I'm back from the switchgear builder. They need a withdrawable three-pole vacuum circuit breaker for their 12 kV metal-clad panel, to switch and protect one feeder. It stands indoors, and they want 1,500 a year.

**Ratings (IEC 62271-100):** 630 A, 50 Hz, 16 kA for 1 s, 40 kA peak, 28 kV for a minute, 75 kV impulse, 10,000 operations. It may give off 120 W at 630 A.

**The panel exists.** Heights count from its floor, 4 mm below the rails' running face.
- Two lipped rails, track 472 mm; a catch lug on each side, 27 x 16 mm, 8 mm proud, at 98 mm.
- Six round contacts of 35 mm, pitch 185 mm, at 440 and 715 mm, behind shutters that the breaker opens.
- An earth bar, 10 mm thick and 28 mm high, stands on the floor along the centre line.
- Test and service positions lie 200 mm apart.
- Control is 110 V DC through a 64-pole plug. The operators' cranks fit a 10 mm hexagon.

Withdrawn, it may be 560 mm wide, 900 mm high, 760 mm deep and 150 kg.

**Operation.** It must close and open by hand with the supply dead, and be ready to close again within 15 s. An open order always wins, and tripping works at 70% voltage. Nobody may move it while closed, close it between positions, or pull the plug outside the test position. Earth makes first. People will pull 350 N on one handle, and put 20 N m on a crank when the truck jams.

**Cost:** 2,800 euros ex works.

**Our means:** machining, sheet metal, plating and assembly in house; suppliers for forgings, castings, extrusions, mouldings, rubber, springs, gears, windings, ceramics, sintered parts, cast resin and vacuum brazing.

**Design reasoning**

**What the ratings ask of a pole**

At 630 A the heat limit of 120 W leaves 40 W a pole, so about 100 micro-ohms from contact to contact. The 40 kA peak pushes the middle pole sideways: 2e-7 x 0.866 x 40,000² / 0.185 m is 1.5 kN per metre, or 410 N over the 275 mm between its arms. I want a 9 mm contact gap, 3.6 mm of wipe, and 1,250 N on each pair of contacts as they touch, rising to 1,850 N when closed.

**Mechanism in front, poles behind**

The panel fixes the lower contacts at 440 mm. The truck takes the first 158 mm, which leaves 282 mm below the contacts, less the pole's foot. A mechanism with its closing spring upright stands 409 mm high, so it can't go underneath. It goes in front of the poles, with an earthed steel wall between, where buttons and charging crank reach it directly. The whole is 686 mm deep.

**Energy that survives a dead supply**

A magnetic actuator has fewer parts, but without supply it can't close once its capacitor is empty. A spring can be charged by hand, so I take a spring.

It gives 610 N discharged and 2,570 N charged over 50 mm: 1,590 N x 0.05 m is about 80 J. The three contact springs take 3 x 1,550 N x 3.6 mm = 17 J and the opening spring about 14 J, which leaves energy for moving masses and friction.

A bought gear motor drives the cam shaft through 3 x 15 x 4.4 = 198:1. At 1,000 rpm a full turn takes 12 s, and at 85% of the motor's voltage, or 850 rpm, 14 s. A motor of 900 rpm would then need over 15 s. With 55% efficiency, 0.75 N m becomes 82 N m, against about 48 N m at the spring's worst angle. The crank enters at the worm, so charging after a closing takes 66 turns, the last 35 of them against the spring. A roller clutch keeps the crank still while the motor runs.

**An open order that always wins**

A cam pushing the main shaft directly would hold the contacts closed until it had passed. I put a toggle between them, with its knee tied to a trip latch. When the latch lets go, the knee slides off the cam wherever the cam stands. Two prop latches hold the closed knee when the cam turns away from it, so the spring can recharge at once.

Closed, the main shaft carries 3 x 1,850 N x 60 mm plus 850 N x 95 mm, about 410 N m. On the 160 mm drive lever that is 2.6 kN. Latch and half shaft bring it down to about 26 N at the solenoid. I estimate the warm solenoid at 70% voltage to give 37 N.

On the closing side, a pawl drives the half shaft. The charge flag lifts it once the spring has gone, so a held button closes only once.

Cams, latches and half shafts are case-hardened 16MnCr5. The main and cam shafts are 30 mm 42CrMo4 in 6006 bearings.

**Poles that stay dry and cool**

A bare interrupter offers about 150 mm of ceramic. At 20 mm per kV I want 240 mm, so each pole is a ribbed epoxy housing, pressure-gelled round its copper terminals. The interrupter goes in from below in a greased silicone jacket, which fills the gap.

The stems are 22 mm copper: 380 mm², 1.7 A/mm². The flexible link has ten foils of 0.38 x 62 mm: 236 mm², 2.7 A/mm². Sixteen sprung fingers grip each panel contact. I estimate 76 micro-ohms, so 630² x 76e-6 = 30 W a pole.

**Moving 200 mm against six contacts**

Entering the contacts takes about 1 kN. A rack with a pinion of 20 mm pitch radius would need 20 N m, and would run back when let go. A Tr20x4 screw needs about 3 N m, holds itself, and makes the travel in 50 turns. It is left-handed, so that clockwise drives the breaker in.

The front beam latches to the panel's lugs, and the breaker rolls away from it along two 25 mm guide rods. The contacts push back some 550 mm above the screw: 550 N m. The weight, even acting midway between the wheels, gives only 1,310 N x 0.18 m = 236 N m. Two hooks under the rail lips hold the rear down.

I design the screw for 25 N m. That makes about 8.4 kN of thrust, by estimate, which a rib behind the front cross plate carries into the chassis.

**Interlocks that follow the contacts and the truck**

- The racking lock's tooth falls into a slot of the screw when the contacts close. The middle pole's stud lifts it when they open.
- A rod riding on a notched rail rises 13 mm between positions. It bars closing, then holds the trip shaft turned.
- A second rod rises through the roof in the way of the plug's locking lever.
- A magnet bolt blocks the screw in the test position until the panel feeds it.

**Sheet metal, because of the price**

A cast frame would need large tools for 1,500 a year. Laser-cut, folded and zinc-plated steel needs none, so case, chassis, beam, side plates and deck are made that way. Holes near bends are drilled after folding, and bearing seats are bored. The gear housing is the only metal casting we order, from a gravity die, because three shafts must keep their places in it. The bezels, buttons, guides and bobbins are moulded. Motor, damper, switches, counter, socket, bearings and terminal strip are bought.

**Order of assembly**

1. Braze and jacket the interrupters, join link and push rod on the bench, and put them into their housings.
2. Build shafts, toggle and latches between the side plates, the right one already carrying the gearbox; add the closing spring.
3. Put main shaft, opening spring, damper and mechanism into the case shell, then its back.
4. Lower the pole deck; set gap and wipe at the push rod nuts.
5. Wire it, bolt on the truck, then fit arms, fingers, shield and cover.

**Check against the brief**

- Size: met, 509 x 813 x 686 mm withdrawn, over the bolt heads, where 560 x 900 x 760 mm is allowed. Racked in, the beam stays 200 mm forward.
- Mass: met, against a limit of 150 kg. I budget 120 kg; adding up the pieces gives about 134 kg.
- Track, contacts, lugs, plug, cranks and 200 mm travel: met by layout. The treads' centres lie 472 mm apart; tulips for 35 mm stand at 440 and 715 mm with a pitch of 185 mm; grooves 16.5 mm high and 9 mm deep at 98 mm take the lugs; the socket has 64 poles, both hexagons measure 10 mm, and the screw's stops allow 200 mm. Ramps on the chassis lift the shutters; to be tried in the panel.
- Ready within 15 s: 12 s at rated motor speed and 14 s at 85% of its voltage, by calculation; to be tested.
- Heat: 90 W estimated; to be tested.
- Ratings and 10,000 operations: to be tested.
- Hand operation, open order first and the three interlocks: provided; to be tested.
- Tripping at 70% voltage: to be tested.
- Earth bar: met, sprung jaws 8.5 mm apart grip its 10 mm.
- Earth first: to be tested in the panel, since it depends on where the bar begins. That must be more than about 190 mm in front of the contacts' ends; I have to ask the builder.
- 350 N on a handle, 20 N m on a jammed crank: to be tested.
- Cost: not costed; the pieces must be priced against the 2,800 euros before release. Folded sheet, one small casting and bought units serve it.

**Weak spots**

- Between phases, the trade asks for 120 mm of air at 75 kV. On the contacts the fingers spread by 0.7 mm a side, so the garter springs lie 3.5 mm deep in them and leave 185 - 63 - 1.4 = 120.6 mm. Lying 1 mm further out, they would leave just under 119 mm. The impulse test must prove it.
- The trip latch spring gives 2.1 N m to reset against an estimated 1.6 N m. Dirt or dry pins eat that margin, so I must measure the reset with dry pins, and fit a stronger spring if it sticks.
- The discharged closing spring still pushes with 610 N, which service people must know. Its rod and sleeve must catch it just beyond its discharged length, where no closing reaches, so that the spring stays caged when its clips come off. This need is missed. I have to work out how the catch gets in: both eyes are 38 mm wide and the spring's bore is 36 mm, so the spring can't go on after a cross pin, and once it is on, its coils cover the pin's place.
- A worn interrupter means changing the whole pole.

The model that follows still lacks the caged closing spring, which holds up its release.

design.py (build123d, millimetres) builds the pieces and their assembly, and ends with product, the parts list, where each made piece names the folder of its shop programs. Its other words: bodies: what moves as one, the first standing still; joins: how the copies of a body hold; joints: a tree, each at 0 in the pose drawn; stops: copies that meet at the end of a range; loops: pins that close a linkage; couples: gears, screws, belts and cables; followers: pushed along until they touch; rolls: how it runs on the floor; springs: their two ends; order: each copy with the way it comes from, and how far; show: about six seconds of the product at work; along: threaded on before the wire is fixed; part_of: the larger machine; yearly: how many are made in a year; spec: the ratings, loads, sizes and flows of such a product; drives: what moves each axis; tools: tool points with their payload; harnesses: wires and cables with their ends, holds and runs, cut to length; fills: oil, gas, sand, potting or vacuum in a vessel, not drawn; tolerances: datums, sizes and fits that matter, by piece. Part 1 of 8:

FILE: design.py
"""Withdrawable three-pole vacuum circuit breaker, 12 kV, 630 A, 16 kA: withdrawn, open, closing spring discharged.

x to the right, y back from the cover's face, z up from the floor. Points in the mechanism are (y, z), on the front (x, z), in plan (x, y).
Frame members are dimensioned from this datum; the other pieces lie about their own pivot or axis, which is their z.
"""

from functools import cache
from math import acos, asin, atan2, cos, degrees, dist, hypot, pi, radians, sin, tan

from build123d import *


def polar(radius, angle, centre=(0, 0)):
    return centre[0] + radius * cos(radians(angle)), centre[1] + radius * sin(radians(angle))


def heading(start, end):
    return degrees(atan2(end[1] - start[1], end[0] - start[0]))


def swung(point, angle, origin=(0, 0)):
    """A point of a lever that is pivoted at origin and turned by angle."""
    return polar(hypot(*point), heading((0, 0), point) + angle, origin)


def local(point, origin):
    return point[0] - origin[0], point[1] - origin[1]


def meet(a, reach_a, b, reach_b, side):
    """Where two links from a and b meet: left (1) or right (-1) of the line from a to b."""
    span = dist(a, b)
    return polar(reach_a, heading(a, b) + side * degrees(acos((reach_a**2 + span**2 - reach_b**2) / (2 * reach_a * span))), a)


def grid(us, vs):
    return [(u, v) for u in us for v in vs]


def places(ties):
    return [at for at, *_ in ties.values()]


def both(size, middle=0):
    return middle - size, middle + size


def circle_of(diameter, count, start=0, centre=(0, 0)):
    return [polar(diameter / 2, start + 360 * k / count, centre) for k in range(count)]


# ---------------------------------------------------------------- sizes

WIDTH, HEIGHT, DEPTH = 508, 813, 686
SIDES = (-1, 1)
CENTRE = (0, 0)

# Stock and fits
T_COVER, T_SHIELD, T_BEAM, T_FLAG, T_CASE, T_PLATE = 1.52, 1.9, 2.28, 2.66, 3.04, 4.76
T_CROSS, T_PAWL, T_LEVER, T_CAM, T_WHEEL, T_CRANK, T_WASHER = 6.35, 7.94, 9.53, 12.7, 15.88, 19.05, 1.6
CAM_W, STOP_CAM_W, GEAR_W = 12.4, 12.4, 15.5  # faced from plate, so that the stack on the cam shaft has its length
RUN, PRESS, SEAT_FIT, NEEDLE_PLAY, END_PLAY, BACKLASH, LEAD_IN, PIN_LEAD = 0.05, 0.03, 0.01, 0.04, 0.1, 0.1, 0.5, 0.3
DRAFT, MOULD_RADIUS, HARD_BEND = 0.6, 0.5, 7  # S355 plate takes the wider bend
PITCH = {3: 0.5, 4: 0.7, 5: 0.8, 6: 1, 8: 1.25, 10: 1.5, 12: 1.75}
CLEAR = {3: 3.4, 4: 4.5, 5: 5.5, 6: 6.6, 8: 9, 10: 11, 12: 13}
CLINCH = {4: (7.9, 2, 5.4, 0.9), 5: (8.7, 2, 6.4, 0.9), 6: (11, 4, 8.7, 0.9), 8: (12.7, 5.5, 10.5, 1.4), 10: (17.4, 7.5, 14, 2.2)}  # body, height, shank, shank length
CLIP = {3.2: (7, 0.6), 4: (9, 0.7), 6: (12, 0.7), 8: (16, 1), 9: (18.5, 1.1), 12: (23, 1.3)}  # DIN 6799 by groove: outside, thickness
KEY_W, KEY_H, KEY_SEAT, KEY_WAY = 8, 7, 4, 3.3  # DIN 6885-1
SHAFT_D, PIN_D, PIN_END, PIVOT_D, POST_D, CRANK_HEX = 30, 12, 3.5, 8, 4, 10
POST_NECK, POST_TIP, POST_STUB, POST_SHORT, POST_MIDDLE, POST_LONG = 2.8, 3, 12, 16, 20, 25
RESET_SPAN, LONG_RESET_SPAN, LATCH_SPAN, PAWL_SPRING, RESET_WIRE, LATCH_WIRE = 42, 55, 200, 16, 0.8, 1.4
RESET_HOOK, LATCH_HOOK = (POST_NECK + RESET_WIRE) / 2, (POST_NECK + LATCH_WIRE) / 2

# Cover and its fittings
COVER_BOTTOM, COVER_TOP, LEDGE, COVER_SILL = 162, 583, 62, 14
COVER_SEAM = 0.2  # between the cover's top and its sides
BUTTON_X, BUTTON_Z, BUTTON, BUTTON_TRAVEL, BUTTON_STEM = 55, 394, 27, 10, 7.938
BUTTONS = grid(both(BUTTON_X), [BUTTON_Z])
BUTTON_FACE, BUTTON_SKIRT, BUTTON_WALL, BUTTON_BOSS, BUTTON_SPIGOT = 19.5, -1, 2, 8, 6.5  # inside
BEZEL, BEZEL_OUT, BEZEL_IN, BEZEL_WALL, BEZEL_BOSS, BEZEL_SCREW = 31, 20, BUTTON_TRAVEL - BUTTON_SKIRT, 1.8, 22, 21
BEZEL_HOOK, HOOK_RISE = both(8), 1.6  # behind the cover
BEZEL_SLOT, SHUT_OFF = (both(2.8, BEZEL / 2), both(3.5)), 4  # clears the button's gate mark
WINDOW_X, WINDOW_Z = 59.5, 248
WINDOWS = [((-WINDOW_X, WINDOW_Z), 30, 8), ((0, WINDOW_Z - 1), 20, 19), ((WINDOW_X, WINDOW_Z), 30, 8)]
PANE, T_PANE = (170, 38), 1
CHARGE_HOLE, CHARGE_HOLE_D = (118, 182), 19
FASCIA_W, FASCIA_Z, FASCIA_MARGIN, T_FOIL = 298, (165, 504), 3, 0.3
RATING_PLATE = ((-95, 320.5), 79, 51)
TEST_LABEL = ((198, 773), 90, 56)
HANDLE_X, HANDLE_Z, HANDLE_OUT = (151, 179, 206), (200, 430), 22
HANDLE_HOLES_X, HANDLE_SCREW_Z, HANDLE_RIVET_Z = 171.5, (209, 419), (279, 349)
COVER_SCREWS = grid(both(HANDLE_HOLES_X), HANDLE_SCREW_Z)
HANDLE_RIVETS = grid(both(HANDLE_HOLES_X), HANDLE_RIVET_Z)

# Shield and control socket; the insert is to EN 175301-801, 64 pins
SOCKET, SOCKET_FACE, SOCKET_BACK, INSERT_SEAT, INSERT_DEPTH = (-111, 616), 76, 104, 6, 28
SOCKET_WINDOW, SOCKET_NOTCH_X, SOCKET_NOTCH_TOP = (125, 48), (-150.5, -91), 645.5
INSERT_SCREWS = grid(both(52), both(13.5))
SOCKET_SCREWS = grid(both(65), both(16))
SOCKET_PINS = grid([5.2 * (k - 7.5) for k in range(16)], [5.3 * (k - 1.5) for k in range(4)])
HOOD_W, HOOD_BACK, HOOD_TOP = 160, 170, 650
HOOD_SCREWS = grid(both(HOOD_W / 2 + 11, SOCKET[0]), (120, 154))
SHIELD_RIM, SHIELD_FOOT = 22, 105
SHIELD_SCREWS = grid(both(228), (94, 150))

# Truck
TRUCK_HALF, TRUCK_BOTTOM, TRUCK_TOP = 225, 6, 158
TRUCK_SCREWS = [*grid(both(207), (18.5, 145.5)), (-13, 145.5)]
SERRATED_WASHER = (10, 6.4, 0.7)  # under the heads
TRUCK_NOTCHES = [(-168, -95), (-69, -49), (30, 50), (86, 106), (154, 177)]
RACK, RACK_HOLE_D, SILL_NOTCH = (91, 28), 18, (82, 2.5)
BEAM_Z, BEAM_BACK, BEAM_LIP = (8, 156), 70, 22
BEAM_HALF, BEAM_WEB = TRUCK_HALF - T_PLATE, BEAM_BACK - T_BEAM
DOUBLER_HALF, DOUBLER_Z, DOUBLER_FACE, DOUBLER_BEVEL = 200, (BEAM_Z[0] + T_BEAM, 78), BEAM_WEB - T_CROSS, 2.5
BEAM_END_X, BEAM_END_Z = (233.5, 247.5), (73, 124)
BEAM_END_BACK, BEAM_END_SCREWS = 84, [(20, 112), (44, 81)]
CATCH_Y, CATCH_H, CATCH_DEPTH = 40, 16.5, 9  # the groove for the panel's catch lug, 27 long, 16 high and 8 proud
RACK_TRAVEL, RACK_D, RACK_LEAD, RACK_END, RACK_JOURNAL = 200, 20, 4, 340, 15  # Tr20x4 LH
RACK_HEX, RACK_THREAD, RACK_ROOT, RACK_NUT_ROOT, RACK_GROOVE = (8, 22), 90, 15.5, 20.5, RACK_LEAD / 2 + 0.15
RACK_BOLT, RACK_BLOCK, RACK_NUT, THRUST_T, THRUST_PLAY, RACK_COLLAR, RACK_PIN_D = 24, 20, 40, 4, 0.4, 12, 5
RACK_NOTCH = both(15, RACK[0]), (0, RACK[1] + 16), 8
CHASSIS_HALF, CHASSIS_Y, CROSS_RIB, HEAD_HOLE = 222, (78, 530), (40, 80), 17
CHASSIS_WINDOWS, WINDOW_CORNER = [((-60, 170), (125, 248)), (both(150), (270, 462))], 12  # under the case's floor
CROSS_BACK = CHASSIS_Y[0] + T_CROSS
RACK_NUT_FLANGE, RACK_SINK, RACK_NUT_PHASE = 10, 2.5, (RACK_THREAD + RACK_LEAD / 2 - CROSS_BACK) % RACK_LEAD
RACK_SHOULDER, RACK_STOP = 24, CROSS_BACK + RACK_NUT + RACK_TRAVEL
RACK_PINS = (DOUBLER_FACE - RACK_BLOCK - THRUST_T - THRUST_PLAY - RACK_COLLAR / 2, RACK_STOP + RACK_COLLAR / 2)
RACK_LOCK, RACK_LOCK_AXLE, RACK_LOCK_EYE, RACK_LOCK_TURN, RACK_TOOTH, RACK_NOSE = (262, 86), 9.525, 9.7, 2.6, (109, 121), (56, 66)
RACK_SLOT, RACK_SLOT_END, RACK_SLOT_W, RACK_SLOT_FLOOR = 5.556, RACK_TOOTH[0] - CROSS_BACK - 1, 6, 6
RACK_SLOTS = [(RACK_TOOTH[0] + travel, RACK_TOOTH[1] + travel + 3 * RACK_LEAD) for travel in (0, RACK_TRAVEL - 11)]
MAGNET, MAGNET_FACE, MAGNET_W, MAGNET_L, MAGNET_FOOT = (116, RACK[1]), RACK[0] - 17, 28, 48, 2
MAGNET_BOLT, MAGNET_STROKE, MAGNET_SLOT_W, MAGNET_SLOT_FLOOR = 8, 7, 8.5, 4  # the bolt is too thick for the lock's slots, and misses its own after one turn
MAGNET_SLOT, MAGNET_SCREWS = both(0.6, MAGNET[0]), grid([MAGNET_FACE - 32], both(20, MAGNET[0]))
WHEEL_Y, WHEEL_FLANGE, WHEEL_TREAD, WHEEL_W, AXLE_D, AXLE_COLLAR = (125, 485), 72, 64, 16, 16, 4
HOLD_DOWN_Y, HOLD_DOWN_W, HOLD_DOWN_TOE, HOLD_DOWN_LEG = 415, 50, 23, 36
GUIDES, GUIDE_D, GUIDE_PLAY, GUIDE_END, GUIDE_SCREWS = grid(both(175), [55]), 25, 0.3, 140, circle_of(58, 4, 45)
GUIDE_FLANGE, GUIDE_TUBE, GUIDE_LINER, GUIDE_SPIGOT, CHEEK_FACE = 72.5, 38, (28, GUIDE_D, 20), 16, 20
CHEEK_BACK = CHEEK_FACE + T_PLATE
CONE_D, CONE_L = 32, 18
LOCK_Z, LOCK_H, LOCK_THROW, LOCK_SCREW_X, LOCK_WINDOW, LOCK_SEAT = 98, 26, 12, (90, 190), (118, 158), 42
LOCK_HEEL, LOCK_RISER, LOCK_GRIP_X, LOCK_GRIP_Z = LOCK_THROW + 2, (198, 218), 253, (131, 150)
LOCK_STOP, LOCK_STOP_TURN, LOCK_STOP_BITE, LOCK_STOP_PIN_L = (140, 120), 3, 6, 30
LOCK_STOP_EYE = (-LOCK_STOP[0], -7)
LOCK_STOP_PIN = swung(LOCK_STOP_EYE, -LOCK_STOP_TURN, LOCK_STOP)
LOCK_RAMP, ROCKER, ROCKER_ARM, ROCKER_BALL, LOCK_LINK = (8.5, 7), (-50, 122), 15, 10, 122
ROCKER_TURN = degrees(asin(LOCK_THROW / 2 / ROCKER_ARM))
ROCKER_FOOT, ROCKER_EYE = [polar(side * ROCKER_ARM, 90 - ROCKER_TURN, ROCKER) for side in SIDES]
LOCK_LINK_ANGLE = degrees(asin((LOCK_Z - ROCKER_EYE[1]) / LOCK_LINK))
LOCK_LINK_PIN, LOCK_TIP = polar(LOCK_LINK, LOCK_LINK_ANGLE, ROCKER_EYE), BEAM_END_X[1] - 0.5
LOCK_SCREWS = [(side * x, LOCK_Z) for side in SIDES for x in LOCK_SCREW_X] + [LOCK_STOP, ROCKER]
LOCK_Y = BEAM_WEB - END_PLAY - T_PAWL / 2
LOCK_LINK_Y = LOCK_Y - T_PAWL / 2 - T_WASHER
INTERLOCK, INTERLOCK_D, INTERLOCK_LIFT, RAIL_Z = (-122, 92), 9.525, 13, (112, 142)
PLUG_ROD, ROD_PLAY, NOTCH_FLAT = (-144, INTERLOCK[1]), 0.2, 2.5
INTERLOCK_SEAT, INTERLOCK_BARB = 11.9, 12.8
RAMP_SCREWS = [(370, 108), (460, 108)]
JAW_FOOT, JAW_Z, JAW_GAP, JAW_LAND, JAW_SPRING = CHASSIS_Y[1] - T_CASE, (10, 54), 8.5, (-88, -60), 27  # for an upright earth bar, 10 x 28
JAW_BOLT, JAW_SPACER, EARTH_SCREWS = (JAW_FOOT + sum(JAW_LAND) / 2, 38), (9.525, 6.4), grid((-56, -34, 34, 56), [43])
SWITCH, SWITCH_SCREWS, SWITCH_TRAVEL = (40, 18, 22), grid(both(14), [-9]), 5  # length, height, width
POSITION_Y = [GUIDE_END + CONE_L / 2 + travel for travel in (RACK_TRAVEL, 0)]  # where the stop cone stands in the test and in the service position
POSITION_BODY, POSITION_SCREWS = (22, 44, 20), grid([0], both(16))

# Case
CASE_HALF, CASE_Y, ROOF, WALL = 250, (20, 480), 581, 255
CASE_INNER, FLOOR, WALL_BACK = CASE_HALF - T_CASE, TRUCK_TOP + T_CASE, WALL + T_CASE
CASE_BOLTS = grid(both(202), (106, 450))
BACK_FLANGE = 22
BACK_SCREWS = [*grid([WALL - 12], (200, 500)), (122, ROOF - T_CASE - 12)]
BRACKET_SCREW_Y, LIFTING_EYE, LIFTING_EYE_D = (76, 96), (WALL - 42, ROOF - 42), 25
ROOF_GROMMET, ROOF_GROMMET_D, FLOOR_GROMMET, GROMMET_D = (-130, 143), 40, (-172, 120), 32
PLATE_IN, PLATE_FRONT, PLATE_TOP, PLATE_FLANGE = 29, 26, 570, 64
PLATE_OUT = PLATE_IN + T_PLATE
SHAFT_PLAY = 0.5  # at each clip outside the side plates, which may be 0.25 thicker each
SHAFT_CLIP_X = PLATE_OUT + SHAFT_PLAY
PLATE_BOLT_X, PLATE_FOOT_Y, PLATE_BOLT_Z = 52, (46, 90), (200, 290, 430, 545)
PLATE_POSTS, PLATE_CLAMPS = [(75, 195), (222, 400)], [(110, 510), (225, 290), (100, 290)]
WEB_IN, WEB_Y, WEB_BOLT_X, WEB_BOLT_Y = 112, (264, 456), 94, (284, 360, 436)
WEB_WINDOW = (56, 118), both(22)  # from the main shaft
BRIDGE_X, BRIDGE_Y, BRIDGE_TOP, BRIDGE_FOOT = (-186, -100), (141, 249), 262, 34
BRIDGE_BOLTS = grid((BRIDGE_X[0] - 20, BRIDGE_X[1] + 20), (162, 230))
FOOT_BOLTS = grid(both(PLATE_BOLT_X), PLATE_FOOT_Y)
WALL_BOLTS = grid(both(PLATE_BOLT_X), PLATE_BOLT_Z)
WEB_BOLTS = grid(both(WEB_BOLT_X), WEB_BOLT_Y)
BOARD, BOARD_SIZE, BOARD_STAND, T_BOARD = (165, 490), (120, 90), 12, 1.6
BOARD_HOLES = grid((-55, 0, 55), both(40))
TERMINALS, TERMINAL_RAIL, TERMINAL_COUNT, TERMINAL_PITCH, RAIL_SCREW = (165, 345), 80, 6, 6.2, 32
TERMINAL_POLES, TERMINAL_HALF, TERMINAL_ENTRY = [TERMINAL_PITCH * (k + 0.5 - TERMINAL_COUNT / 2) for k in range(TERMINAL_COUNT)], 29, 26

# Main shaft
MAIN, MAIN_SWING, MAIN_HALF = (320, 208), 12, 224
POLE_ARM, DRIVE_ARM, HUB_R, SIDE_HUB_R = 60, 160, 26, 30
OPEN = -MAIN_SWING / 2
FORK, TRUNNION_D, TRUNNION_FLAT, POLE_KEY, DRIVE_KEY, SIDE_KEY = 38.1, 25, 9, 63, 36, 18
BIG_BEARING, COUNTER_BEARING, SMALL_BEARING = (30, 55, 13), (15, 32, 9), (12, 28, 8)  # 6006, 6002, 6001
HOUSING_D, HOUSING_LIP, HOUSING_FLANGE, HOUSING_SCREWS, RING, RING_D = 62, 2, 5, circle_of(72, 4, 45), 3.5, 37
HOUSING_L, SPACER_TUBE = HOUSING_LIP + BIG_BEARING[2], (34.925, 30.7)
MAIN_STACK = WEB_IN + HOUSING_L + RING
SIDE_X, SIDE_KEY_X = -MAIN_STACK - T_CRANK, -MAIN_STACK - SIDE_KEY / 2 - 0.5
OPENING_ARM, STOP_ARM, DAMPER_ARM, AUX_ARM = 95, 129, 159, 190
OPENING_PIN, AUX_PIN = polar(OPENING_ARM, 180 + OPEN, MAIN), polar(AUX_ARM, 180 + OPEN, MAIN)
EYE_W, OPENING_SPRING, SEAT_T = 12, 120, 3
OPENING = (SIDE_X - END_PLAY - EYE_W / 2, OPENING_PIN[0])
STOP, DAMPER = [(SIDE_X + T_CRANK / 2, MAIN[0] - arm) for arm in (STOP_ARM, DAMPER_ARM)]
STOP_Z, DAMPER_STROKE, DAMPER_CAP, DAMPER_SPARE = MAIN[1] + SIDE_HUB_R, 12, 4, 1
AUX, AUX_CRANK, AUX_LINK, AUX_L, AUX_SCREWS = (111, 330), 28, 122, 82, grid(both(18), both(18))
AUX_FACE = SIDE_X - T_FLAG - 2 * END_PLAY + CASE_INNER - AUX_L
AUX_TIP = meet(AUX, AUX_CRANK, AUX_PIN, AUX_LINK, 1)

# Trip-free toggle. The knee's roller rides on the cam, and the guide links tie it to the trip latch.
CAM, CAM_R, CAM_LOW, ROLLER_R, CHARGED = (160, 330), 58, 31, 14, 190
CAM_CLIFF, CAM_DWELL = 113, 245
CAM_THROW = (CAM_R**2 - CAM_LOW**2) / (2 * (CAM_R - CAM_LOW * cos(radians(CAM_DWELL - CAM_CLIFF))))  # how far the rise's arc lies off centre
MAIN_LINK, GUIDE_LINK, LATCH, LATCH_ARM = 68, 135, (86, 369), 40
LEVER_PIN, LEVER_PIN_CLOSED = polar(DRIVE_ARM, 180 + OPEN, MAIN), polar(DRIVE_ARM, 180 - OPEN, MAIN)
KNEE, KNEE_CLOSED = [meet(CAM, CAM_R + ROLLER_R, pin, MAIN_LINK, 1) for pin in (LEVER_PIN, LEVER_PIN_CLOSED)]
LATCH_PIN, LATCH_PIN_SET = [meet(LATCH, LATCH_ARM, knee, GUIDE_LINK, -1) for knee in (KNEE, KNEE_CLOSED)]
TRIP_SWING = heading(LATCH, LATCH_PIN) - heading(LATCH, LATCH_PIN_SET)
CAM_RISE = CAM_DWELL - CHARGED - heading(CAM, KNEE_CLOSED)
GUIDE_LINK_X, GUIDE_EYE = T_CAM / 2 + 2 * END_PLAY, 12.03  # the knee pin is a needle raceway, and keeps its full size
MAIN_LINK_X = GUIDE_LINK_X + T_CASE + 2 * END_PLAY
LATCH_GRIP, KNEE_GRIP, KNEE_SEAT = 2 * (GUIDE_LINK_X + T_CASE), 2 * (MAIN_LINK_X + T_PLATE), PIN_D - PRESS
ROLLER_NEEDLES, CRANK_NEEDLES, CRANK_CLUTCH = (PIN_D, 18, 12), (16, 22, 16), (12, 18, 26)  # HK 1212, HK 1616, HFL 1226
CUP_FIT = 0.02
ROLLER_SEAT, EYE_SEAT, SLEEVE_SEAT = [cup[1] - CUP_FIT for cup in (ROLLER_NEEDLES, CRANK_NEEDLES, CRANK_CLUTCH)]

# Prop latches. They turn on the cam's spacers, and stand over the knee once it is closed.
PROP_AT, PROP_GAP, PROP_EYE_R, PROP_TOE, PROP_TAIL, PROP_TAIL_W, PROP_ARM, PROP_TURN = -82, 0.5, 25, (-1.5, 5.7), 68, 14, 50, 14
PROP_X, PROP_W, PROP_HOOK_X, KNEE_EYE_R, SPACER_COLLAR_D = 10, 4.5, -19.5, 12, 42
PROP_STOP, PROP_POST = swung((2 - PROP_TAIL, -(PROP_TAIL_W + PIVOT_D) / 2), PROP_AT, CAM), polar(-PROP_ARM, PROP_AT, CAM)
PROP_TIE, PROP_ANCHOR = polar(-PROP_TAIL, PROP_AT, CAM), polar(LONG_RESET_SPAN, 175, PROP_POST)

# Releases
RELEASE_Y, RELEASE_ARM, RELEASE_TURN, RELEASE_W, RELEASE_POST, RELEASE_END = 45, 35, 16, 8, 14, 62
TRIP_SHAFT, CLOSE_SHAFT = (RELEASE_Y, BUTTON_Z + RELEASE_ARM), (RELEASE_Y, BUTTON_Z - RELEASE_ARM)
RELEASE_HUB, RELEASE_TIP, RELEASE_PIN_AT, RELEASE_STOP, NOSE_RELIEF = 22, RELEASE_ARM + 2, 45, RELEASE_TURN + 1, 14
BUFFER_D, BUFFER_BORE, BUFFER_L, LATCH_OVERSHOOT = 14, 7.7, 25, 2.5
STOP_PIN_HEX, STOP_PIN_COLLAR, STOP_PIN_THREAD, STOP_PIN_HOLE = 12.7, 12, (-16, -2.5), PIVOT_D + 0.1
TRIP_BUFFERS = [swung((side * (RELEASE_W + BUFFER_D) / 2, -reach), turn, TRIP_SHAFT) for side, reach, turn in ((-1, 20, 0), (1, RELEASE_ARM, RELEASE_STOP))]
CLOSE_BUFFERS = [(y, 2 * BUTTON_Z - z) for y, z in TRIP_BUFFERS]
OUTER_HOOK_X, INNER_HOOK_X = PLATE_IN + POST_SHORT - POST_TIP, PLATE_OUT - POST_LONG + POST_TIP
TRIP_NOSE, CLOSE_NOSE = dist(LATCH, TRIP_SHAFT), dist(LATCH, CLOSE_SHAFT)
TRIP_FACE = heading(LATCH, TRIP_SHAFT) - degrees(asin(PIN_D / 2 / TRIP_NOSE)) + TRIP_SWING
CLOSE_FACE = heading(LATCH, CLOSE_SHAFT) + degrees(asin((PIN_D / 2 + 0.3) / CLOSE_NOSE))
STOP_CAM_R, STOP_NOSE_R, STOP_NOSE_AT, LATCH_TOE_R = 46, 6, 195, 5
CAM_CLAMPS, STOP_CAM_CLAMPS = circle_of(72, 2, 90), [polar(radius, STOP_NOSE_AT + CHARGED) for radius in (25, 37)]  # the cams are held here while their tracks are milled
LATCH_TOE = polar(STOP_NOSE_R + LATCH_TOE_R, 135, polar(STOP_CAM_R, STOP_NOSE_AT, CAM))
CLOSE_LATCH_X = PLATE_IN - 0.3 - T_LEVER
TRIP_FLAT, CLOSE_FLAT, HALF_FLAT = both(T_CAM / 2 + 2), (CLOSE_LATCH_X - 2, PLATE_IN + 1), -0.25
TRIP_HALF_FLAT, TRIP_FLAT_LEAN, TRIP_NOSE_W, TRIP_SPRING_ARM = -1.5, 28, 12, 50
TRIP_FLAT_AT, CLOSE_FLAT_AT = heading(TRIP_SHAFT, LATCH) - TRIP_FLAT_LEAN - RELEASE_PIN_AT, heading(CLOSE_SHAFT, LATCH) + RELEASE_TURN
CLOSE_LATCH_POST, TRIP_LATCH_POST = polar(24, 80, LATCH), swung((TRIP_SPRING_ARM, -TRIP_NOSE_W / 2), TRIP_FACE, LATCH)
CLOSE_LATCH_ANCHOR, TRIP_LATCH_ANCHOR = polar(LONG_RESET_SPAN, 172, CLOSE_LATCH_POST), polar(LATCH_SPAN, 42, TRIP_LATCH_POST)
NOSE_W, LATCH_REST_D, LATCH_EYE = 10, 6, polar(LATCH_ARM, heading(LATCH, LATCH_PIN) - TRIP_FACE)
LATCH_REST = swung((30, NOSE_W + LATCH_REST_D / 2), CLOSE_FACE, LATCH)
LATCH_STOP, LATCH_STOP_L = swung((35, BUFFER_D / 2), TRIP_FACE + LATCH_OVERSHOOT, LATCH), 70
TRIP_POST, CLOSE_POST = polar(RELEASE_POST, 90, TRIP_SHAFT), polar(17, -35, CLOSE_SHAFT)
TRIP_ANCHOR, CLOSE_ANCHOR = polar(RESET_SPAN, 0, TRIP_POST), polar(RESET_SPAN, 18, CLOSE_POST)
INTERLOCK_GUIDE_Z, INTERLOCK_CLIP_Z = 400, 350
BUTTON_SPRING, INTERLOCK_SPRING = BEZEL_IN + BUTTON_FACE - BUTTON_WALL, INTERLOCK_GUIDE_Z - INTERLOCK_CLIP_Z - CLIP[8][1]
INTERLOCK_SCREWS = grid(both(9, INTERLOCK[1]), [421])
PLUG_CLIP_Z = ROOF - T_CASE - INTERLOCK_SPRING - CLIP[8][1]

# Anti-pump. The close lever turns its shaft through a pawl and a dog, and the spring flag lifts the pawl off the dog's pin as the closing spring lets go.
CLOSE_PAWL, DOG_PIN = swung((-3, -RELEASE_ARM), 0, CLOSE_SHAFT), polar(RELEASE_ARM, -135, CLOSE_SHAFT)
DOG_FACE, DOG_PIN_D, DOG_PIN_L, DOG_GAP, CLOSE_PAWL_LIFT, CLOSE_PAWL_EYE = 73, 5, 14, 0.8, 20, (19, -7)
DOG_X, DOG_HOOK_X, CLOSE_PAWL_X = DOG_FACE - T_CROSS / 2, DOG_FACE - POST_LONG + POST_TIP, BUTTON_X + T_CROSS / 2 + END_PLAY
CLOSE_PAWL_ANGLE = heading(CLOSE_PAWL, DOG_PIN)
CLOSE_PAWL_POST = swung(CLOSE_PAWL_EYE, CLOSE_PAWL_ANGLE - CLOSE_PAWL_LIFT, CLOSE_PAWL)
CLOSE_PAWL_ANCHOR, LIFTER_AT, LIFTER_FACE, LIFTER_Y = polar(RESET_SPAN, -90, CLOSE_PAWL_POST), -142, (3, -12), (16, 24)

# Trip and close solenoids. Lengths count rearward from the yoke's front face.
COIL_Y, COIL_TRAVEL, YOKE_L, YOKE_W, YOKE_BEND, COIL_SCREWS = 53, 10, 42, 32, 1.6, grid((13, 29), [-22.5])
TRIP_COIL, CLOSE_COIL = (COIL_Y, TRIP_SHAFT[1] + RELEASE_ARM), (COIL_Y, CLOSE_SHAFT[1] - RELEASE_ARM)
COIL_AXIS = T_CASE + END_PLAY + YOKE_W / 2
COIL_X = PLATE_OUT + COIL_AXIS
PLUNGER_D, PLUNGER_BORE, CORE_SPIGOT, CORE_CONE, CONE_ENDS = 12.7, 12.9, 8, (8.5, 14), (7.5, 11.5)
PUSH_PIN_D, PUSH_PIN, COIL_SPRING = 4, (RELEASE_Y + RELEASE_W / 2 + 0.3 - COIL_Y, 42), (7.5, 30.5)
BOBBIN_D, BOBBIN_WALL, WINDING, T_WRAP = 35, 1.4, (30.4, 15.4, 30.8), 0.4  # outside, bore, length

# Closing spring and clutch
CAM_STACK = PLATE_IN + HOUSING_L + RING
STOP_CAM_X, BEARING_FLOAT = PLATE_IN + HOUSING_LIP - RING - STOP_CAM_W, 0.6
CAM_KEY_SEATS = [(10.75, 41.5, 1, KEY_SEAT), (CAM_STACK + T_CAM / 2, 20, 1, KEY_SEAT)]
CRANK_R, CRANK_SEAT_D, CRANK_PIN_D = 25, 22, 16
CRANK_PIN, ANCHOR, SPRING_X = polar(CRANK_R, -90, CAM), (CAM[0], 545), -96
SPRING_EYE, SPRING_HEAD, SPRING_SPIGOT, SPRING_ROD_D = 18, 38.1, 35, 16
CLOSING_SPRING = dist(CRANK_PIN, ANCHOR) - 2 * (SPRING_EYE + T_PLATE)
DISC_R, DISC_FACE, SLEEVE_FLANGE, SLEEVE_D = 50, CAM_STACK + T_CAM, 12.5, 28
WHEEL_X = DISC_FACE + SLEEVE_FLANGE + END_PLAY
SLEEVE_END = WHEEL_X + GEAR_W + 2 * END_PLAY
PAWL_CIRCLE, PAWL_AT, PAWL_REACH, DRIVE_CIRCLE, DRIVE_PIN_D, HOOK_UNDERCUT = 41, 46.5, 32.5, 25, 10, 3
PAWL_FACES, PAWL_PIN = both(3.9, T_PAWL / 2), (-13.5, 11.5)  # ground, so that the pawls run free on their pivots
CLUTCH_PIVOT = polar(PAWL_CIRCLE, PAWL_AT + CHARGED, CAM)
DRIVE_PIN = meet(CAM, DRIVE_CIRCLE, CLUTCH_PIVOT, PAWL_REACH, -1)
CLUTCH_ANGLE = heading(CLUTCH_PIVOT, DRIVE_PIN)
LIFT_PIN, CLUTCH_SWING = polar(63, 60.5, CAM), (-5, 19)
LIMIT_EYE, LIMIT_PIN_D, LIMIT_PIN_L, LIMIT_SLOT_W, LIMIT_SLOT_DEPTH = (43.5, 4.5), 5, 14, 5.6, 7
CLUTCH_POCKET, HOLD_POCKET, SEAT_FLOOR, SPRING_POCKET = (-11, -3), (14, -2), 2, 5.2
CLUTCH_SPRING = swung(CLUTCH_POCKET, CLUTCH_ANGLE, CLUTCH_PIVOT)
CLUTCH_SEAT = polar(PAWL_SPRING + SEAT_FLOOR, CLUTCH_ANGLE - 90, CLUTCH_SPRING)

# Charging gears
WORM_MODULE, WORM_STARTS, WORM_D, WORM_L, WORM_TEETH = 2, 2, 20, 32, 30
WORM_ANGLE = degrees(asin(WORM_STARTS * WORM_MODULE / WORM_D))
WORM_PITCH, WORM_FLANK, WORM_HEX = pi * WORM_MODULE / cos(radians(WORM_ANGLE)), 20.4, (14, 30)
WORM_STUB, WORM_RACE = 6, (34, 34 + CRANK_CLUTCH[2])
WORM_WHEEL_D = WORM_TEETH * WORM_MODULE / cos(radians(WORM_ANGLE))
WHEEL_MODULE, PINION_TEETH, WHEEL_TEETH = 2, 20, 88
GEAR_HOLE_D, GEAR_HOLES = 40, circle_of(112, 6)
MOTOR_MODULE, MOTOR_TEETH, SPUR_TEETH, SPUR_W, GEAR_HUB = 1.5, 20, 60, 12, 10
COUNTER_Z = CHARGE_HOLE[1] + (WORM_D + WORM_WHEEL_D) / 2
COUNTER = (CAM[0] + ((WHEEL_MODULE * (PINION_TEETH + WHEEL_TEETH) / 2) ** 2 - (CAM[1] - COUNTER_Z) ** 2) ** 0.5, COUNTER_Z)
MOTOR_ANGLE = 18
MOTOR = polar(MOTOR_MODULE * (MOTOR_TEETH + SPUR_TEETH) / 2, MOTOR_ANGLE, CHARGE_HOLE)
MOTOR_D, MOTOR_L, MOTOR_PILOT, MOTOR_SCREWS = 52, 150, 26, circle_of(40, 4, 45)
T_FLANGE, FLANGE_FLOOR, FLANGE_SPIGOT, FLANGE_SCREWS = 8, 3, (35, 3), [(-23.5, -25), (23.5, 25)]
GEARBOX_X, GEARBOX_Y, GEARBOX_Z, GEARBOX_WALL = (PLATE_OUT, 146), both(54, COUNTER[0]), (163, 244), 11
GEARBOX_SCREWS = grid(both(48.5, COUNTER[0]), (182, 234))
CAST_STOCK, CAST_DRAFT, COUNTER_HOLE, WORM_HOLE, MOTOR_LUG = 3, 2, 26, 22, (MOTOR[0] + 30, 32)
PAWL_ROOM = (PLATE_OUT + GEARBOX_WALL, PLATE_OUT + GEARBOX_WALL + 20), (GEARBOX_Y[0] + GEARBOX_WALL + 0.3, GEARBOX_Y[1] - GEARBOX_WALL - 8)
MOTOR_SEAT, SPUR_Y = GEARBOX_Y[1] - GEARBOX_WALL, GEARBOX_Y[1] + 4
MOTOR_FACE = MOTOR_SEAT - T_FLANGE
WORM_SEATS, TAIL_X = (GEARBOX_Y[0] + 3, GEARBOX_Y[1] - SMALL_BEARING[2]), GEARBOX_X[1] - SMALL_BEARING[2]
RETAINERS = grid(both(18, CHARGE_HOLE[0]), [CHARGE_HOLE[1]])
RATCHET_X, RATCHET_R, RATCHET_TEETH, RATCHET_DEPTH = PLATE_OUT + GEARBOX_WALL + 0.3, 20, 16, 4
PINION_X, PINION_W, WORM_WHEEL_W, COUNTER_SPACER, HUB_PLAY = WHEEL_X - 1, 18, 16, (19.05, 15.5), 0.05  # the phosphate takes 0.03 of this play
COUNTER_PIN_X = (RATCHET_X + T_PAWL + GEAR_HUB / 2, PINION_X + PINION_W + GEAR_HUB / 2, CHARGE_HOLE[0] - (WORM_WHEEL_W + GEAR_HUB) / 2)
HOLD_REACH, RATCHET_ROOT = 26, 1.3
HOLD_PIVOT = (COUNTER[0] - HOLD_REACH - 0.3, COUNTER_Z - RATCHET_R - 2)
HOLD_SPRING = swung(HOLD_POCKET, 0, HOLD_PIVOT)
HOLD_SEAT = polar(PAWL_SPRING + SEAT_FLOOR, -90, HOLD_SPRING)
MESH = heading(COUNTER, CAM)
WHEEL_PHASE = MESH + 180 + MESH * PINION_TEETH / WHEEL_TEETH + 180 / WHEEL_TEETH

# Flags and counter behind their windows
FLAG, FLAG_R, FLAG_PIN_D = (70, WINDOW_Z - 1), 62, 6
FLAG_SWING = heading(FLAG, LEVER_PIN) - heading(FLAG, LEVER_PIN_CLOSED)
FLAG_X, FLAG_POST = END_PLAY - PLATE_IN, polar(52, 195, FLAG)
FLAG_HUB_R, FLAG_TAIL_R, FLAG_TAIL = 12, 8, dist(FLAG, LEVER_PIN_CLOSED) + 1
SPRING_FLAG, SPRING_FLAG_STAND, SPRING_FLAG_FACE, FEELER_R, FEELER_AT, NOTCH_DEPTH = (95, 256), 15, 7, 5, 275, 8
SPRING_FLAG_X = PLATE_OUT + SPRING_FLAG_STAND + END_PLAY
SPRING_FLAG_POST, SPRING_FLAG_ARM = (33, SPRING_FLAG[1]), 14
SPRING_FLAG_ANCHOR = polar(LONG_RESET_SPAN, -90, SPRING_FLAG_POST)
MOTOR_SWITCH = (60, SPRING_FLAG[1] - SPRING_FLAG_ARM / 2 - SWITCH_TRAVEL - 3)
TALLY, TALLY_X, TALLY_BASE, TALLY_SCREWS, TALLY_BRACKET_SCREWS = (45, WINDOW_Z), (-80, -42), 230, grid((-72, -52), [44]), grid((44, 56), [214])

# Close blocks. Two pins hang from the close shaft: a hook catches one while the contacts are closed, a stirrup the other between the racking positions.
BLOCK_PIN_D, BLOCK_PIN_L, BLOCK_GAP, BLOCK_BITE, BLOCK_LAND = 5, 60, 1, 6, 18
BLOCK_PIN_X, BLOCK_TIP = (BLOCK_PIN_D / 2 + 1.2 - PLATE_IN, INTERLOCK[0]), CLOSE_SHAFT[1] + PIN_D / 2 - BLOCK_PIN_L
BLOCK_FACE, CLOSE_SHAFT_END = RELEASE_Y - BLOCK_PIN_D / 2 - BLOCK_GAP, INTERLOCK[0] - 9
BLOCK, BLOCK_TURN, BLOCK_FOOT_R, BLOCK_EYE = (85, BLOCK_TIP + BLOCK_BITE / 2), 10, 5, (-13, -3)
FLAG_EDGE = heading(FLAG, LEVER_PIN) - degrees(asin((FLAG_HUB_R - FLAG_TAIL_R) / FLAG_TAIL))
BLOCK_FOOT, BLOCK_POST = swung((55, FLAG_HUB_R + BLOCK_FOOT_R), FLAG_EDGE, FLAG), swung(BLOCK_EYE, BLOCK_TURN, BLOCK)
BLOCK_ANCHOR, BLOCK_HOOK_X = polar(RESET_SPAN, 90, BLOCK_POST), FLAG_X + END_PLAY + POST_STUB - POST_TIP
STIRRUP_W, STIRRUP_Z, STIRRUP_BACK, STIRRUP_EYE = 20, (BLOCK_TIP - BLOCK_GAP - T_SHIELD, 338), 14, 9.7
STIRRUP_CLIP_Z = STIRRUP_Z[0] + T_SHIELD
STIRRUP_SPRING = (STIRRUP_CLIP_Z + CLIP[8][1], STIRRUP_Z[1] - T_SHIELD)

POLE_PITCH, ARM_RISE, LOWER_ARM, CONTACT_GAP = 185, 275, 180, 9
POLE_X, POLE_Y = (-POLE_PITCH, 0, POLE_PITCH), MAIN[0] + POLE_ARM
SHARED_SEAT = (POLE_X[0] - POLE_KEY / 2, SIDE_KEY_X + (SIDE_KEY + KEY_W) / 2)  # of the left pole's levers and the side lever
MAIN_KEY_SEATS = [(sum(SHARED_SEAT) / 2, SHARED_SEAT[1] - SHARED_SEAT[0], 1, KEY_SEAT), *[(x, POLE_KEY, 1, KEY_SEAT) for x in POLE_X[1:]],
                  (0, DRIVE_KEY, -1, KEY_SEAT), (SIDE_KEY_X, SIDE_KEY + KEY_W, -1, KEY_SEAT)]
DECK_UNDER = 2 * MAIN[1] - FLOOR
DECK = DECK_UNDER + T_PLATE
DECK_SCREWS = grid((285, 440), [DECK - 24])
UPPER_ARM = LOWER_ARM + ARM_RISE
POLE_FEET, POLE_INSERT = grid(both(42), (-48, 87)), (18, 26)
POLE_R, POLE_REAR, POLE_WALL, POLE_BOSS_R = 56, 92, 11, 34
TRUNNION_Z = MAIN[1] + POLE_ARM * tan(radians(OPEN))
WIPE = 2 * (MAIN[1] - TRUNNION_Z) - CONTACT_GAP
CONTACT_SPRING, SPRING_SPIGOT_D = 66, 20
SPRING_FOOT = TRUNNION_Z + TRUNNION_FLAT + SEAT_T - DECK
LINK_FOILS, T_LINK_FOIL, LINK_GAP, LINK_BEND, LINK_CURL = "ABCDEFGHIJ", 0.38, 0.2, 3, 16  # from the outside of the loop inward
T_LINK, LINK_W, LINK_BOLT_Y, LINK_LOOP, LINK_SAG = len(LINK_FOILS) * T_LINK_FOIL, 62, 57, (22, 76), 36
ROD_FOOT, STEM_FOOT = SPRING_FOOT + CONTACT_SPRING, 200
ROD_WASHER, STUD_FLATS, STUD_FLAT_Z = (24, 13, 2.5), 10, (-40, -26)
STUD_TIP_D, STUD_TIP_L, STUD_TIP_FLATS = 9.5, 8, 7
ROD_L, STUD_L, HEAD_L, ROD_ANCHOR = STEM_FOOT - T_LINK - ROD_WASHER[2] - ROD_FOOT, 106, 24, (20, 38)
TERMINAL_D, TERMINAL_FACE, TERMINAL_FLAT, UPPER_TERMINAL_L, LOWER_TERMINAL_L = 38.1, 100, 10, 122, 52
UPPER_FLAT_L, LOWER_FLAT_L, TERMINAL_THREAD, TERMINAL_SINK = 42, 37, 22.5, 21
BOTTLE_MID, CERAMIC, T_SCREEN, T_CAP, CAP_H, CAP_HOLE, JACKET = 330, (80, 68, 75), 0.61, 1.21, 14, 30, 2
CERAMIC_END = T_SCREEN + CERAMIC[2]
BOTTLE_END = CERAMIC_END + CAP_H
JACKET_Z, POLE_TOP, PLUG_D, PLUG_L, CORE_DRAFT = both(CERAMIC_END + T_CAP, BOTTLE_MID), UPPER_ARM + 38, 22, 14, 0.5
CONTACT_D, CONTACT_T, CONTACT_SPIGOT, STEM_D, STEM_FOOT_D, STEM_FLATS, STEM_FLAT_L = 46, 8, (14, 3), 22, 25, 22, 64
STEM_HEAD_D, STEM_COLLAR = 36.5, (28.2, 3)
STEM_GUIDE_D, STEM_GUIDE_T, GUIDE_STUDS, WELD_FLANGE = 56, 3, circle_of(46, 2, 90), (5.5, 0.8)
CONTACT_SLOT = (13, 1.5), (13, CONTACT_D / 2), 2.381
BELLOWS, BELLOWS_FOOT = (44, 32, 45), BOTTLE_MID - BOTTLE_END + T_CAP + T_SCREEN
END_CAP = [(CERAMIC[0] / 2, T_CAP), (32, T_CAP), (32, CAP_H), (CAP_HOLE / 2, CAP_H)], T_CAP
ARC_SHIELD = [(CERAMIC[0] / 2, T_SCREEN), (32.5, T_SCREEN), (32.5, 32), (27, 32)], T_SCREEN
END_SHIELD = [(CAP_HOLE / 2, 0), (29, 0), (29, 24)], T_SCREEN
BELLOWS_SHIELD = [(25, -18), (25, T_SCREEN), (STEM_D / 2 + RUN, T_SCREEN)], T_SCREEN

# Arms and tulips for a fixed contact of 35
TULIP_TIP, FINGER_L, FINGER_BUMP, FINGERS = DEPTH - HANDLE_OUT, 64, 8, 16
TULIP_ROOT = TULIP_TIP - FINGER_L
ARM_D, ARM_BORE, ARM_FLOOR, ARM_NECK, TULIP_MOUTH = 34.925, 25, 18, 32, 33.6
ARM_ROOT = POLE_Y + TERMINAL_FACE
ARM_GROOVE, SLEEVE_L = TULIP_ROOT + FINGER_BUMP - ARM_ROOT, TULIP_ROOT - ARM_ROOT - 2
FINGER_R, FINGER_RINGS, GARTERS, GARTER_R, GARTER_D, GARTER_WIRE = (21, 29), (20, 37), (12, 52), 28.5, 6, 1.2  # sunk, for 120 of air between phases

# Wiring
WIRE, EARTH_WIRE, WIRE_D, COIL_AMPS = "1 mm2 grey", "2.5 mm2 green-yellow", 2.6, 3.9
TIE_MOUNT, TIE_FLOOR, EARTH_STUDS, LUG = (22, 15, 9), 3, [(70, 500), (75, 262)], 1
EARTH_TAB, TAB_L = (-120, 262), 12
# Tie mounts: place, the bundle's way, and how many wires it has
LEFT_TIES = {"left top": ((130, 485), 90, 43), "left high": ((130, 445), 90, 42), "left front": ((66, 372), 45, 16), "left low": ((200, 350), 90, 10),
             "left plug": ((200, 305), 90, 10), "left foot": ((165, 190), 0, 10)}
ROOF_TIES = {"roof left": ((-85, 75), 0, 18), "roof middle": ((20, 75), 0, 20), "roof right": ((120, 75), 0, 20)}
RIGHT_TIES = {"right top": ((140, 465), 90, 16), "right middle": ((140, 410), 90, 16), "right low": ((140, 355), 90, 16), "right foot": ((180, 282), 0, 6)}
FLOOR_TIES = {"floor": ((-213, 129), -25, 10)}
TRUCK_TIES = {"truck front": ((215, 125), 0, 4), "truck rear": ((305, 125), 0, 4)}
CROSS_TIES = {"cross high": ((-125, 82), -25, 2), "cross low": ((-45, 28), 0, 2)}
LACING, LACING_W, LACING_TIP, LACING_SCREW_Y = (40, 282), 16, 100, (62, 82)
AUX_BODY, AUX_RECESS, AUX_WAFERS = 48, 5, range(9, 80, 9)
HEADERS = {
    "J1": ["TRIP_N", "TRIP_P", "CLOSE_N", "CLOSE_P", "MOTOR_A", "MOTOR_B"],
    "J2": ["TRIP_N", "TRIP_COIL", "TRIP_COIL", "TRIP_P", "CLOSE_N", "CLOSE_COIL", "CLOSE_COIL", "CHARGED", "ANTI_PUMP", "CLOSE_P", "COMMAND", "COMMAND", "RACKED", "RACKED"],
    "J3": ["RACKED", "CHARGED", "MOTOR_P", "MOTOR_RUN", "MOTOR_RUN", "MOTOR_N"],
}


# ---------------------------------------------------------------- sketches and features

THROUGH = 1000


def lean(length, angle=DRAFT):
    """How far a drafted face leans over a length."""
    return length * tan(radians(angle))


def outline(*corners):
    """A face within corners (u, v) or (u, v, radius)."""
    turns = []
    for before, corner, after in zip(corners[-1:] + corners[:-1], corners, corners[1:] + corners[:1]):
        point = Vector(corner[:2])
        if len(corner) == 2 or not corner[2]:
            turns.append([point])
            continue
        back, on = (Vector(before[:2]) - point).normalized(), (Vector(after[:2]) - point).normalized()
        half = radians(back.get_angle(on)) / 2
        run, rise = corner[2] / tan(half), corner[2] / sin(half) - corner[2]
        turns.append([point + back * run, point + (back + on).normalized() * rise, point + on * run])
    edges = []
    for turn, following in zip(turns, turns[1:] + turns[:1]):
        if len(turn) == 3:
            edges.append(Edge.make_three_point_arc(*turn))
        if (following[0] - turn[-1]).length > 1e-6:
            edges.append(Edge.make_line(turn[-1], following[0]))
    return Face(Wire(edges))


def panel(us, vs, radius=0):
    """A rectangle between two values of u and two of v."""
    return outline((us[0], vs[0], radius), (us[1], vs[0], radius), (us[1], vs[1], radius), (us[0], vs[1], radius))


def window(centre, width, height, radius=0):
    return panel(both(width / 2, centre[0]), both(height / 2, centre[1]), radius)


def disc(diameter, centre=CENTRE):
    return Face(Wire.make_circle(diameter / 2, Plane((*centre, 0))))


def hexagon(flats):
    return outline(*circle_of(flats / cos(radians(30)), 6))

def arm(start, start_r, end, end_r):
    """A lever's arm: two round ends and their tangents."""
    way, spread = heading(start, end), degrees(acos((start_r - end_r) / dist(start, end)))
    heel = [polar(start_r, way + angle, start) for angle in (spread, 180, -spread)]
    toe = [polar(end_r, way + angle, end) for angle in (-spread, 0, spread)]
    return Face(Wire([Edge.make_three_point_arc(*heel), Edge.make_line(heel[2], toe[0]), Edge.make_three_point_arc(*toe), Edge.make_line(toe[2], heel[0])]))


def slot(start, end, width):
    return arm(start, width / 2, end, width / 2)


def bow(centre, radius, start, end, width):
    """A round-ended slot along an arc between two angles."""
    inner, outer = [[polar(edge, angle, centre) for angle in (start, (start + end) / 2, end)] for edge in both(width / 2, radius)]
    heel, toe = [polar(width / 2, angle + 90 * side, polar(radius, angle, centre)) for side, angle in zip(SIDES, (start, end))]
    return Face(Wire([Edge.make_three_point_arc(*arc) for arc in (outer, (outer[2], toe, inner[2]), inner[::-1], (inner[0], heel, outer[0]))]))


def blended(faces, radius):
    """Faces made one, with a radius in each inside corner."""
    whole = (Sketch() + faces).face()
    around = circle_of(0.4, 24, 1)
    corners = [corner for corner in whole.vertices() if sum(whole.is_inside(Vector(corner) + Vector(step)) for step in around) > 13]
    return whole.fillet_2d(radius, corners)


def skins(path, thickness, radius):
    """The corners of both faces of a folded sheet that lies to the left of path; a corner (u, v, radius) has an inside radius of its own."""
    ways = [heading(a, b) for a, b in zip(path, path[1:])]
    near, far = [], []
    for corner, before, after in zip(path, ways[:1] + ways, ways + ways[-1:]):
        point, inside = corner[:2], corner[2] if len(corner) > 2 else radius
        turn = (after - before + 180) % 360 - 180
        radii = (0, 0) if not turn else (inside + thickness, inside) if turn > 0 else (inside, inside + thickness)
        near.append((*point, radii[0]))
        far.append((*polar(thickness / cos(radians(turn / 2)), before + turn / 2 + 90, point), radii[1]))
    return near, far


def folded(path, thickness, radius=None):
    """The section of a folded sheet; the inside radius is one thickness unless given."""
    near, far = skins(path, thickness, radius or thickness)
    return outline(*near, *far[::-1])


def keyway(angle=90, depth=KEY_WAY):
    return Rot(Z=angle) * panel((0, SHAFT_D / 2 + depth), both(KEY_W / 2))


def teeth(module, count, helix=0):
    """Involute teeth of 20 degrees, one of them on +u."""
    pitch, pressure = module * count / 2 / cos(radians(helix)), atan2(tan(radians(20)), cos(radians(helix)))
    base, tip, root = pitch * cos(pressure), pitch + module, pitch - 1.25 * module

    def flank(radius, side, middle):
        roll = acos(min(base / radius, 1))
        return polar(radius, middle + side * degrees(pi / 2 / count - BACKLASH / 2 / pitch + tan(pressure) - pressure - tan(roll) + roll))

    foot, edges = max(base, root), []
    for middle in [360 * k / count for k in range(count)]:
        for side in SIDES:
            edges.append(Edge.make_three_point_arc(*[flank(radius, side, middle) for radius in (foot, (foot + tip) / 2, tip)]))
            if foot > root:
                edges.append(Edge.make_line(flank(root, side, middle), flank(foot, side, middle)))
        edges.append(Edge.make_three_point_arc(flank(tip, -1, middle), polar(tip, middle), flank(tip, 1, middle)))
        edges.append(Edge.make_line(flank(root, 1, middle), flank(root, -1, middle + 360 / count)))
    return Face(Wire(edges))


def pad(faces, start, end, plane=Plane.XY, mode=Mode.ADD):
    """Sketches faces on a main plane and extrudes them between two values of the third coordinate."""
    way = Vector([abs(value) for value in plane.z_dir])
    with BuildSketch(Plane(way * min(start, end), plane.x_dir, plane.z_dir)) as profile:
        for face in faces if isinstance(faces, list) else [faces]:
            add(face)
    extrude(profile.sketch, abs(end - start), dir=way, mode=mode)


def pocket(faces, start=-THROUGH, end=THROUGH, plane=Plane.XY):
    pad(faces, start, end, plane, Mode.SUBTRACT)


def drill(diameter, centres=(CENTRE,), start=-THROUGH, end=THROUGH, plane=Plane.XY):
    pocket(Sketch([disc(diameter, centre) for centre in centres]), start, end, plane)


def spin(face, mode=Mode.ADD, plane=Plane.XZ):
    """Revolves a section in (radius, height) about the plane's upright axis."""
    with BuildSketch(plane) as profile:
        add(face)
    revolve(profile.sketch, Axis(plane.origin, plane.y_dir), mode=mode)


def steps(start, *rounds, bore=0, edge=0.5, lead=0, root=0):
    """The section of a turned piece from height start: rounds are (diameter, up to height).

    Both ends are chamfered, the bore by lead; high shoulders have the radius root at their foot.
    """
    corners, height, sizes = [], start, [0, *[diameter for diameter, _ in rounds], 0]
    for (diameter, end), before, after in zip(rounds, sizes, sizes[2:]):
        corners += [(diameter / 2, z, root * (beside > diameter + 4 * root)) for z, beside in ((height, before), (end, after))]
        height = end
    first, last = corners[0][0], corners[-1][0]
    if edge:
        corners = [(first - edge, start), (first, start + edge), *corners[1:-1], (last, height - edge), (last - edge, height)]
    return outline((bore / 2 + lead, start), *corners, (bore / 2 + lead, height), *[(bore / 2, height - lead), (bore / 2, start + lead)] * bool(lead))


def fit_bore(diameter, start, end, centre=CENTRE, along=Axis.Z, lead=LEAD_IN):
    """A reamed or bored hole along z or x, with a lead-in at both mouths."""
    radius = diameter / 2
    plane = Plane((*centre, 0), (1, 0, 0), (0, -1, 0)) if along == Axis.Z else Plane((0, *centre), (0, 1, 0), (0, 0, -1))
    spin(outline((0, start), (radius + lead, start), (radius, start + lead), (radius, end - lead), (radius + lead, end), (0, end)), Mode.SUBTRACT, plane)


def drafted(face, start, end, mode=Mode.ADD, angle=DRAFT):
    """Extrudes a face along z, so that it narrows from start to end."""
    with BuildSketch(Plane.XY.offset(start)) as profile:
        add(face)
    extrude(profile.sketch, end - start, taper=angle, mode=mode)


def round_inside_corners(moulding):
    """Blends each wall of a moulding into the level face on which it stands."""
    feet = [edge for face in moulding.faces().filter_by(Plane.XY) for edge in face.edges() if moulding.part.is_inside(edge @ 0.4 + face.normal_at() * 0.2, 0.05)]
    fillet(feet, MOULD_RADIUS)


def clip_groove(size, start):
    """The groove for a DIN 6799 clip that lies from start upward."""
    spin(panel((size / 2, size), (start, start + CLIP[size][1] + 0.05)), Mode.SUBTRACT)


def clipped_pin(diameter, grip, ends=None):
    """A pin or shaft about its middle, with a clip on each side of what it grips."""
    size = max(size for size in CLIP if size < diameter - 1)
    with BuildPart() as pin:
        start, end = ends or both(grip / 2 + PIN_END)
        spin(steps(start, (diameter, end)))
        clip_groove(size, grip / 2 + END_PLAY)
        clip_groove(size, -grip / 2 - END_PLAY - CLIP[size][1] - 0.05)
    return pin.part


def key_seat(middle, length, side, depth):
    """A key's pocket in a shaft along z, on its +y or -y side."""
    pocket(slot((0, middle - (length - KEY_W) / 2), (0, middle + (length - KEY_W) / 2), KEY_W), side * (SHAFT_D / 2 - depth), side * SHAFT_D, Plane.XZ)


def across(x, point, turn=0, way=1):
    """A place at (y, z) whose axis runs along +x or -x."""
    return Location(Plane((x, *point), (0, *polar(1, turn)), (way, 0, 0)))


def lengthwise(y, point, turn=0, way=1):
    """A place at (x, z) whose axis runs along +y or -y."""
    u, v = polar(1, turn)
    return Location(Plane((point[0], y, point[1]), (u, 0, v), (0, way, 0)))
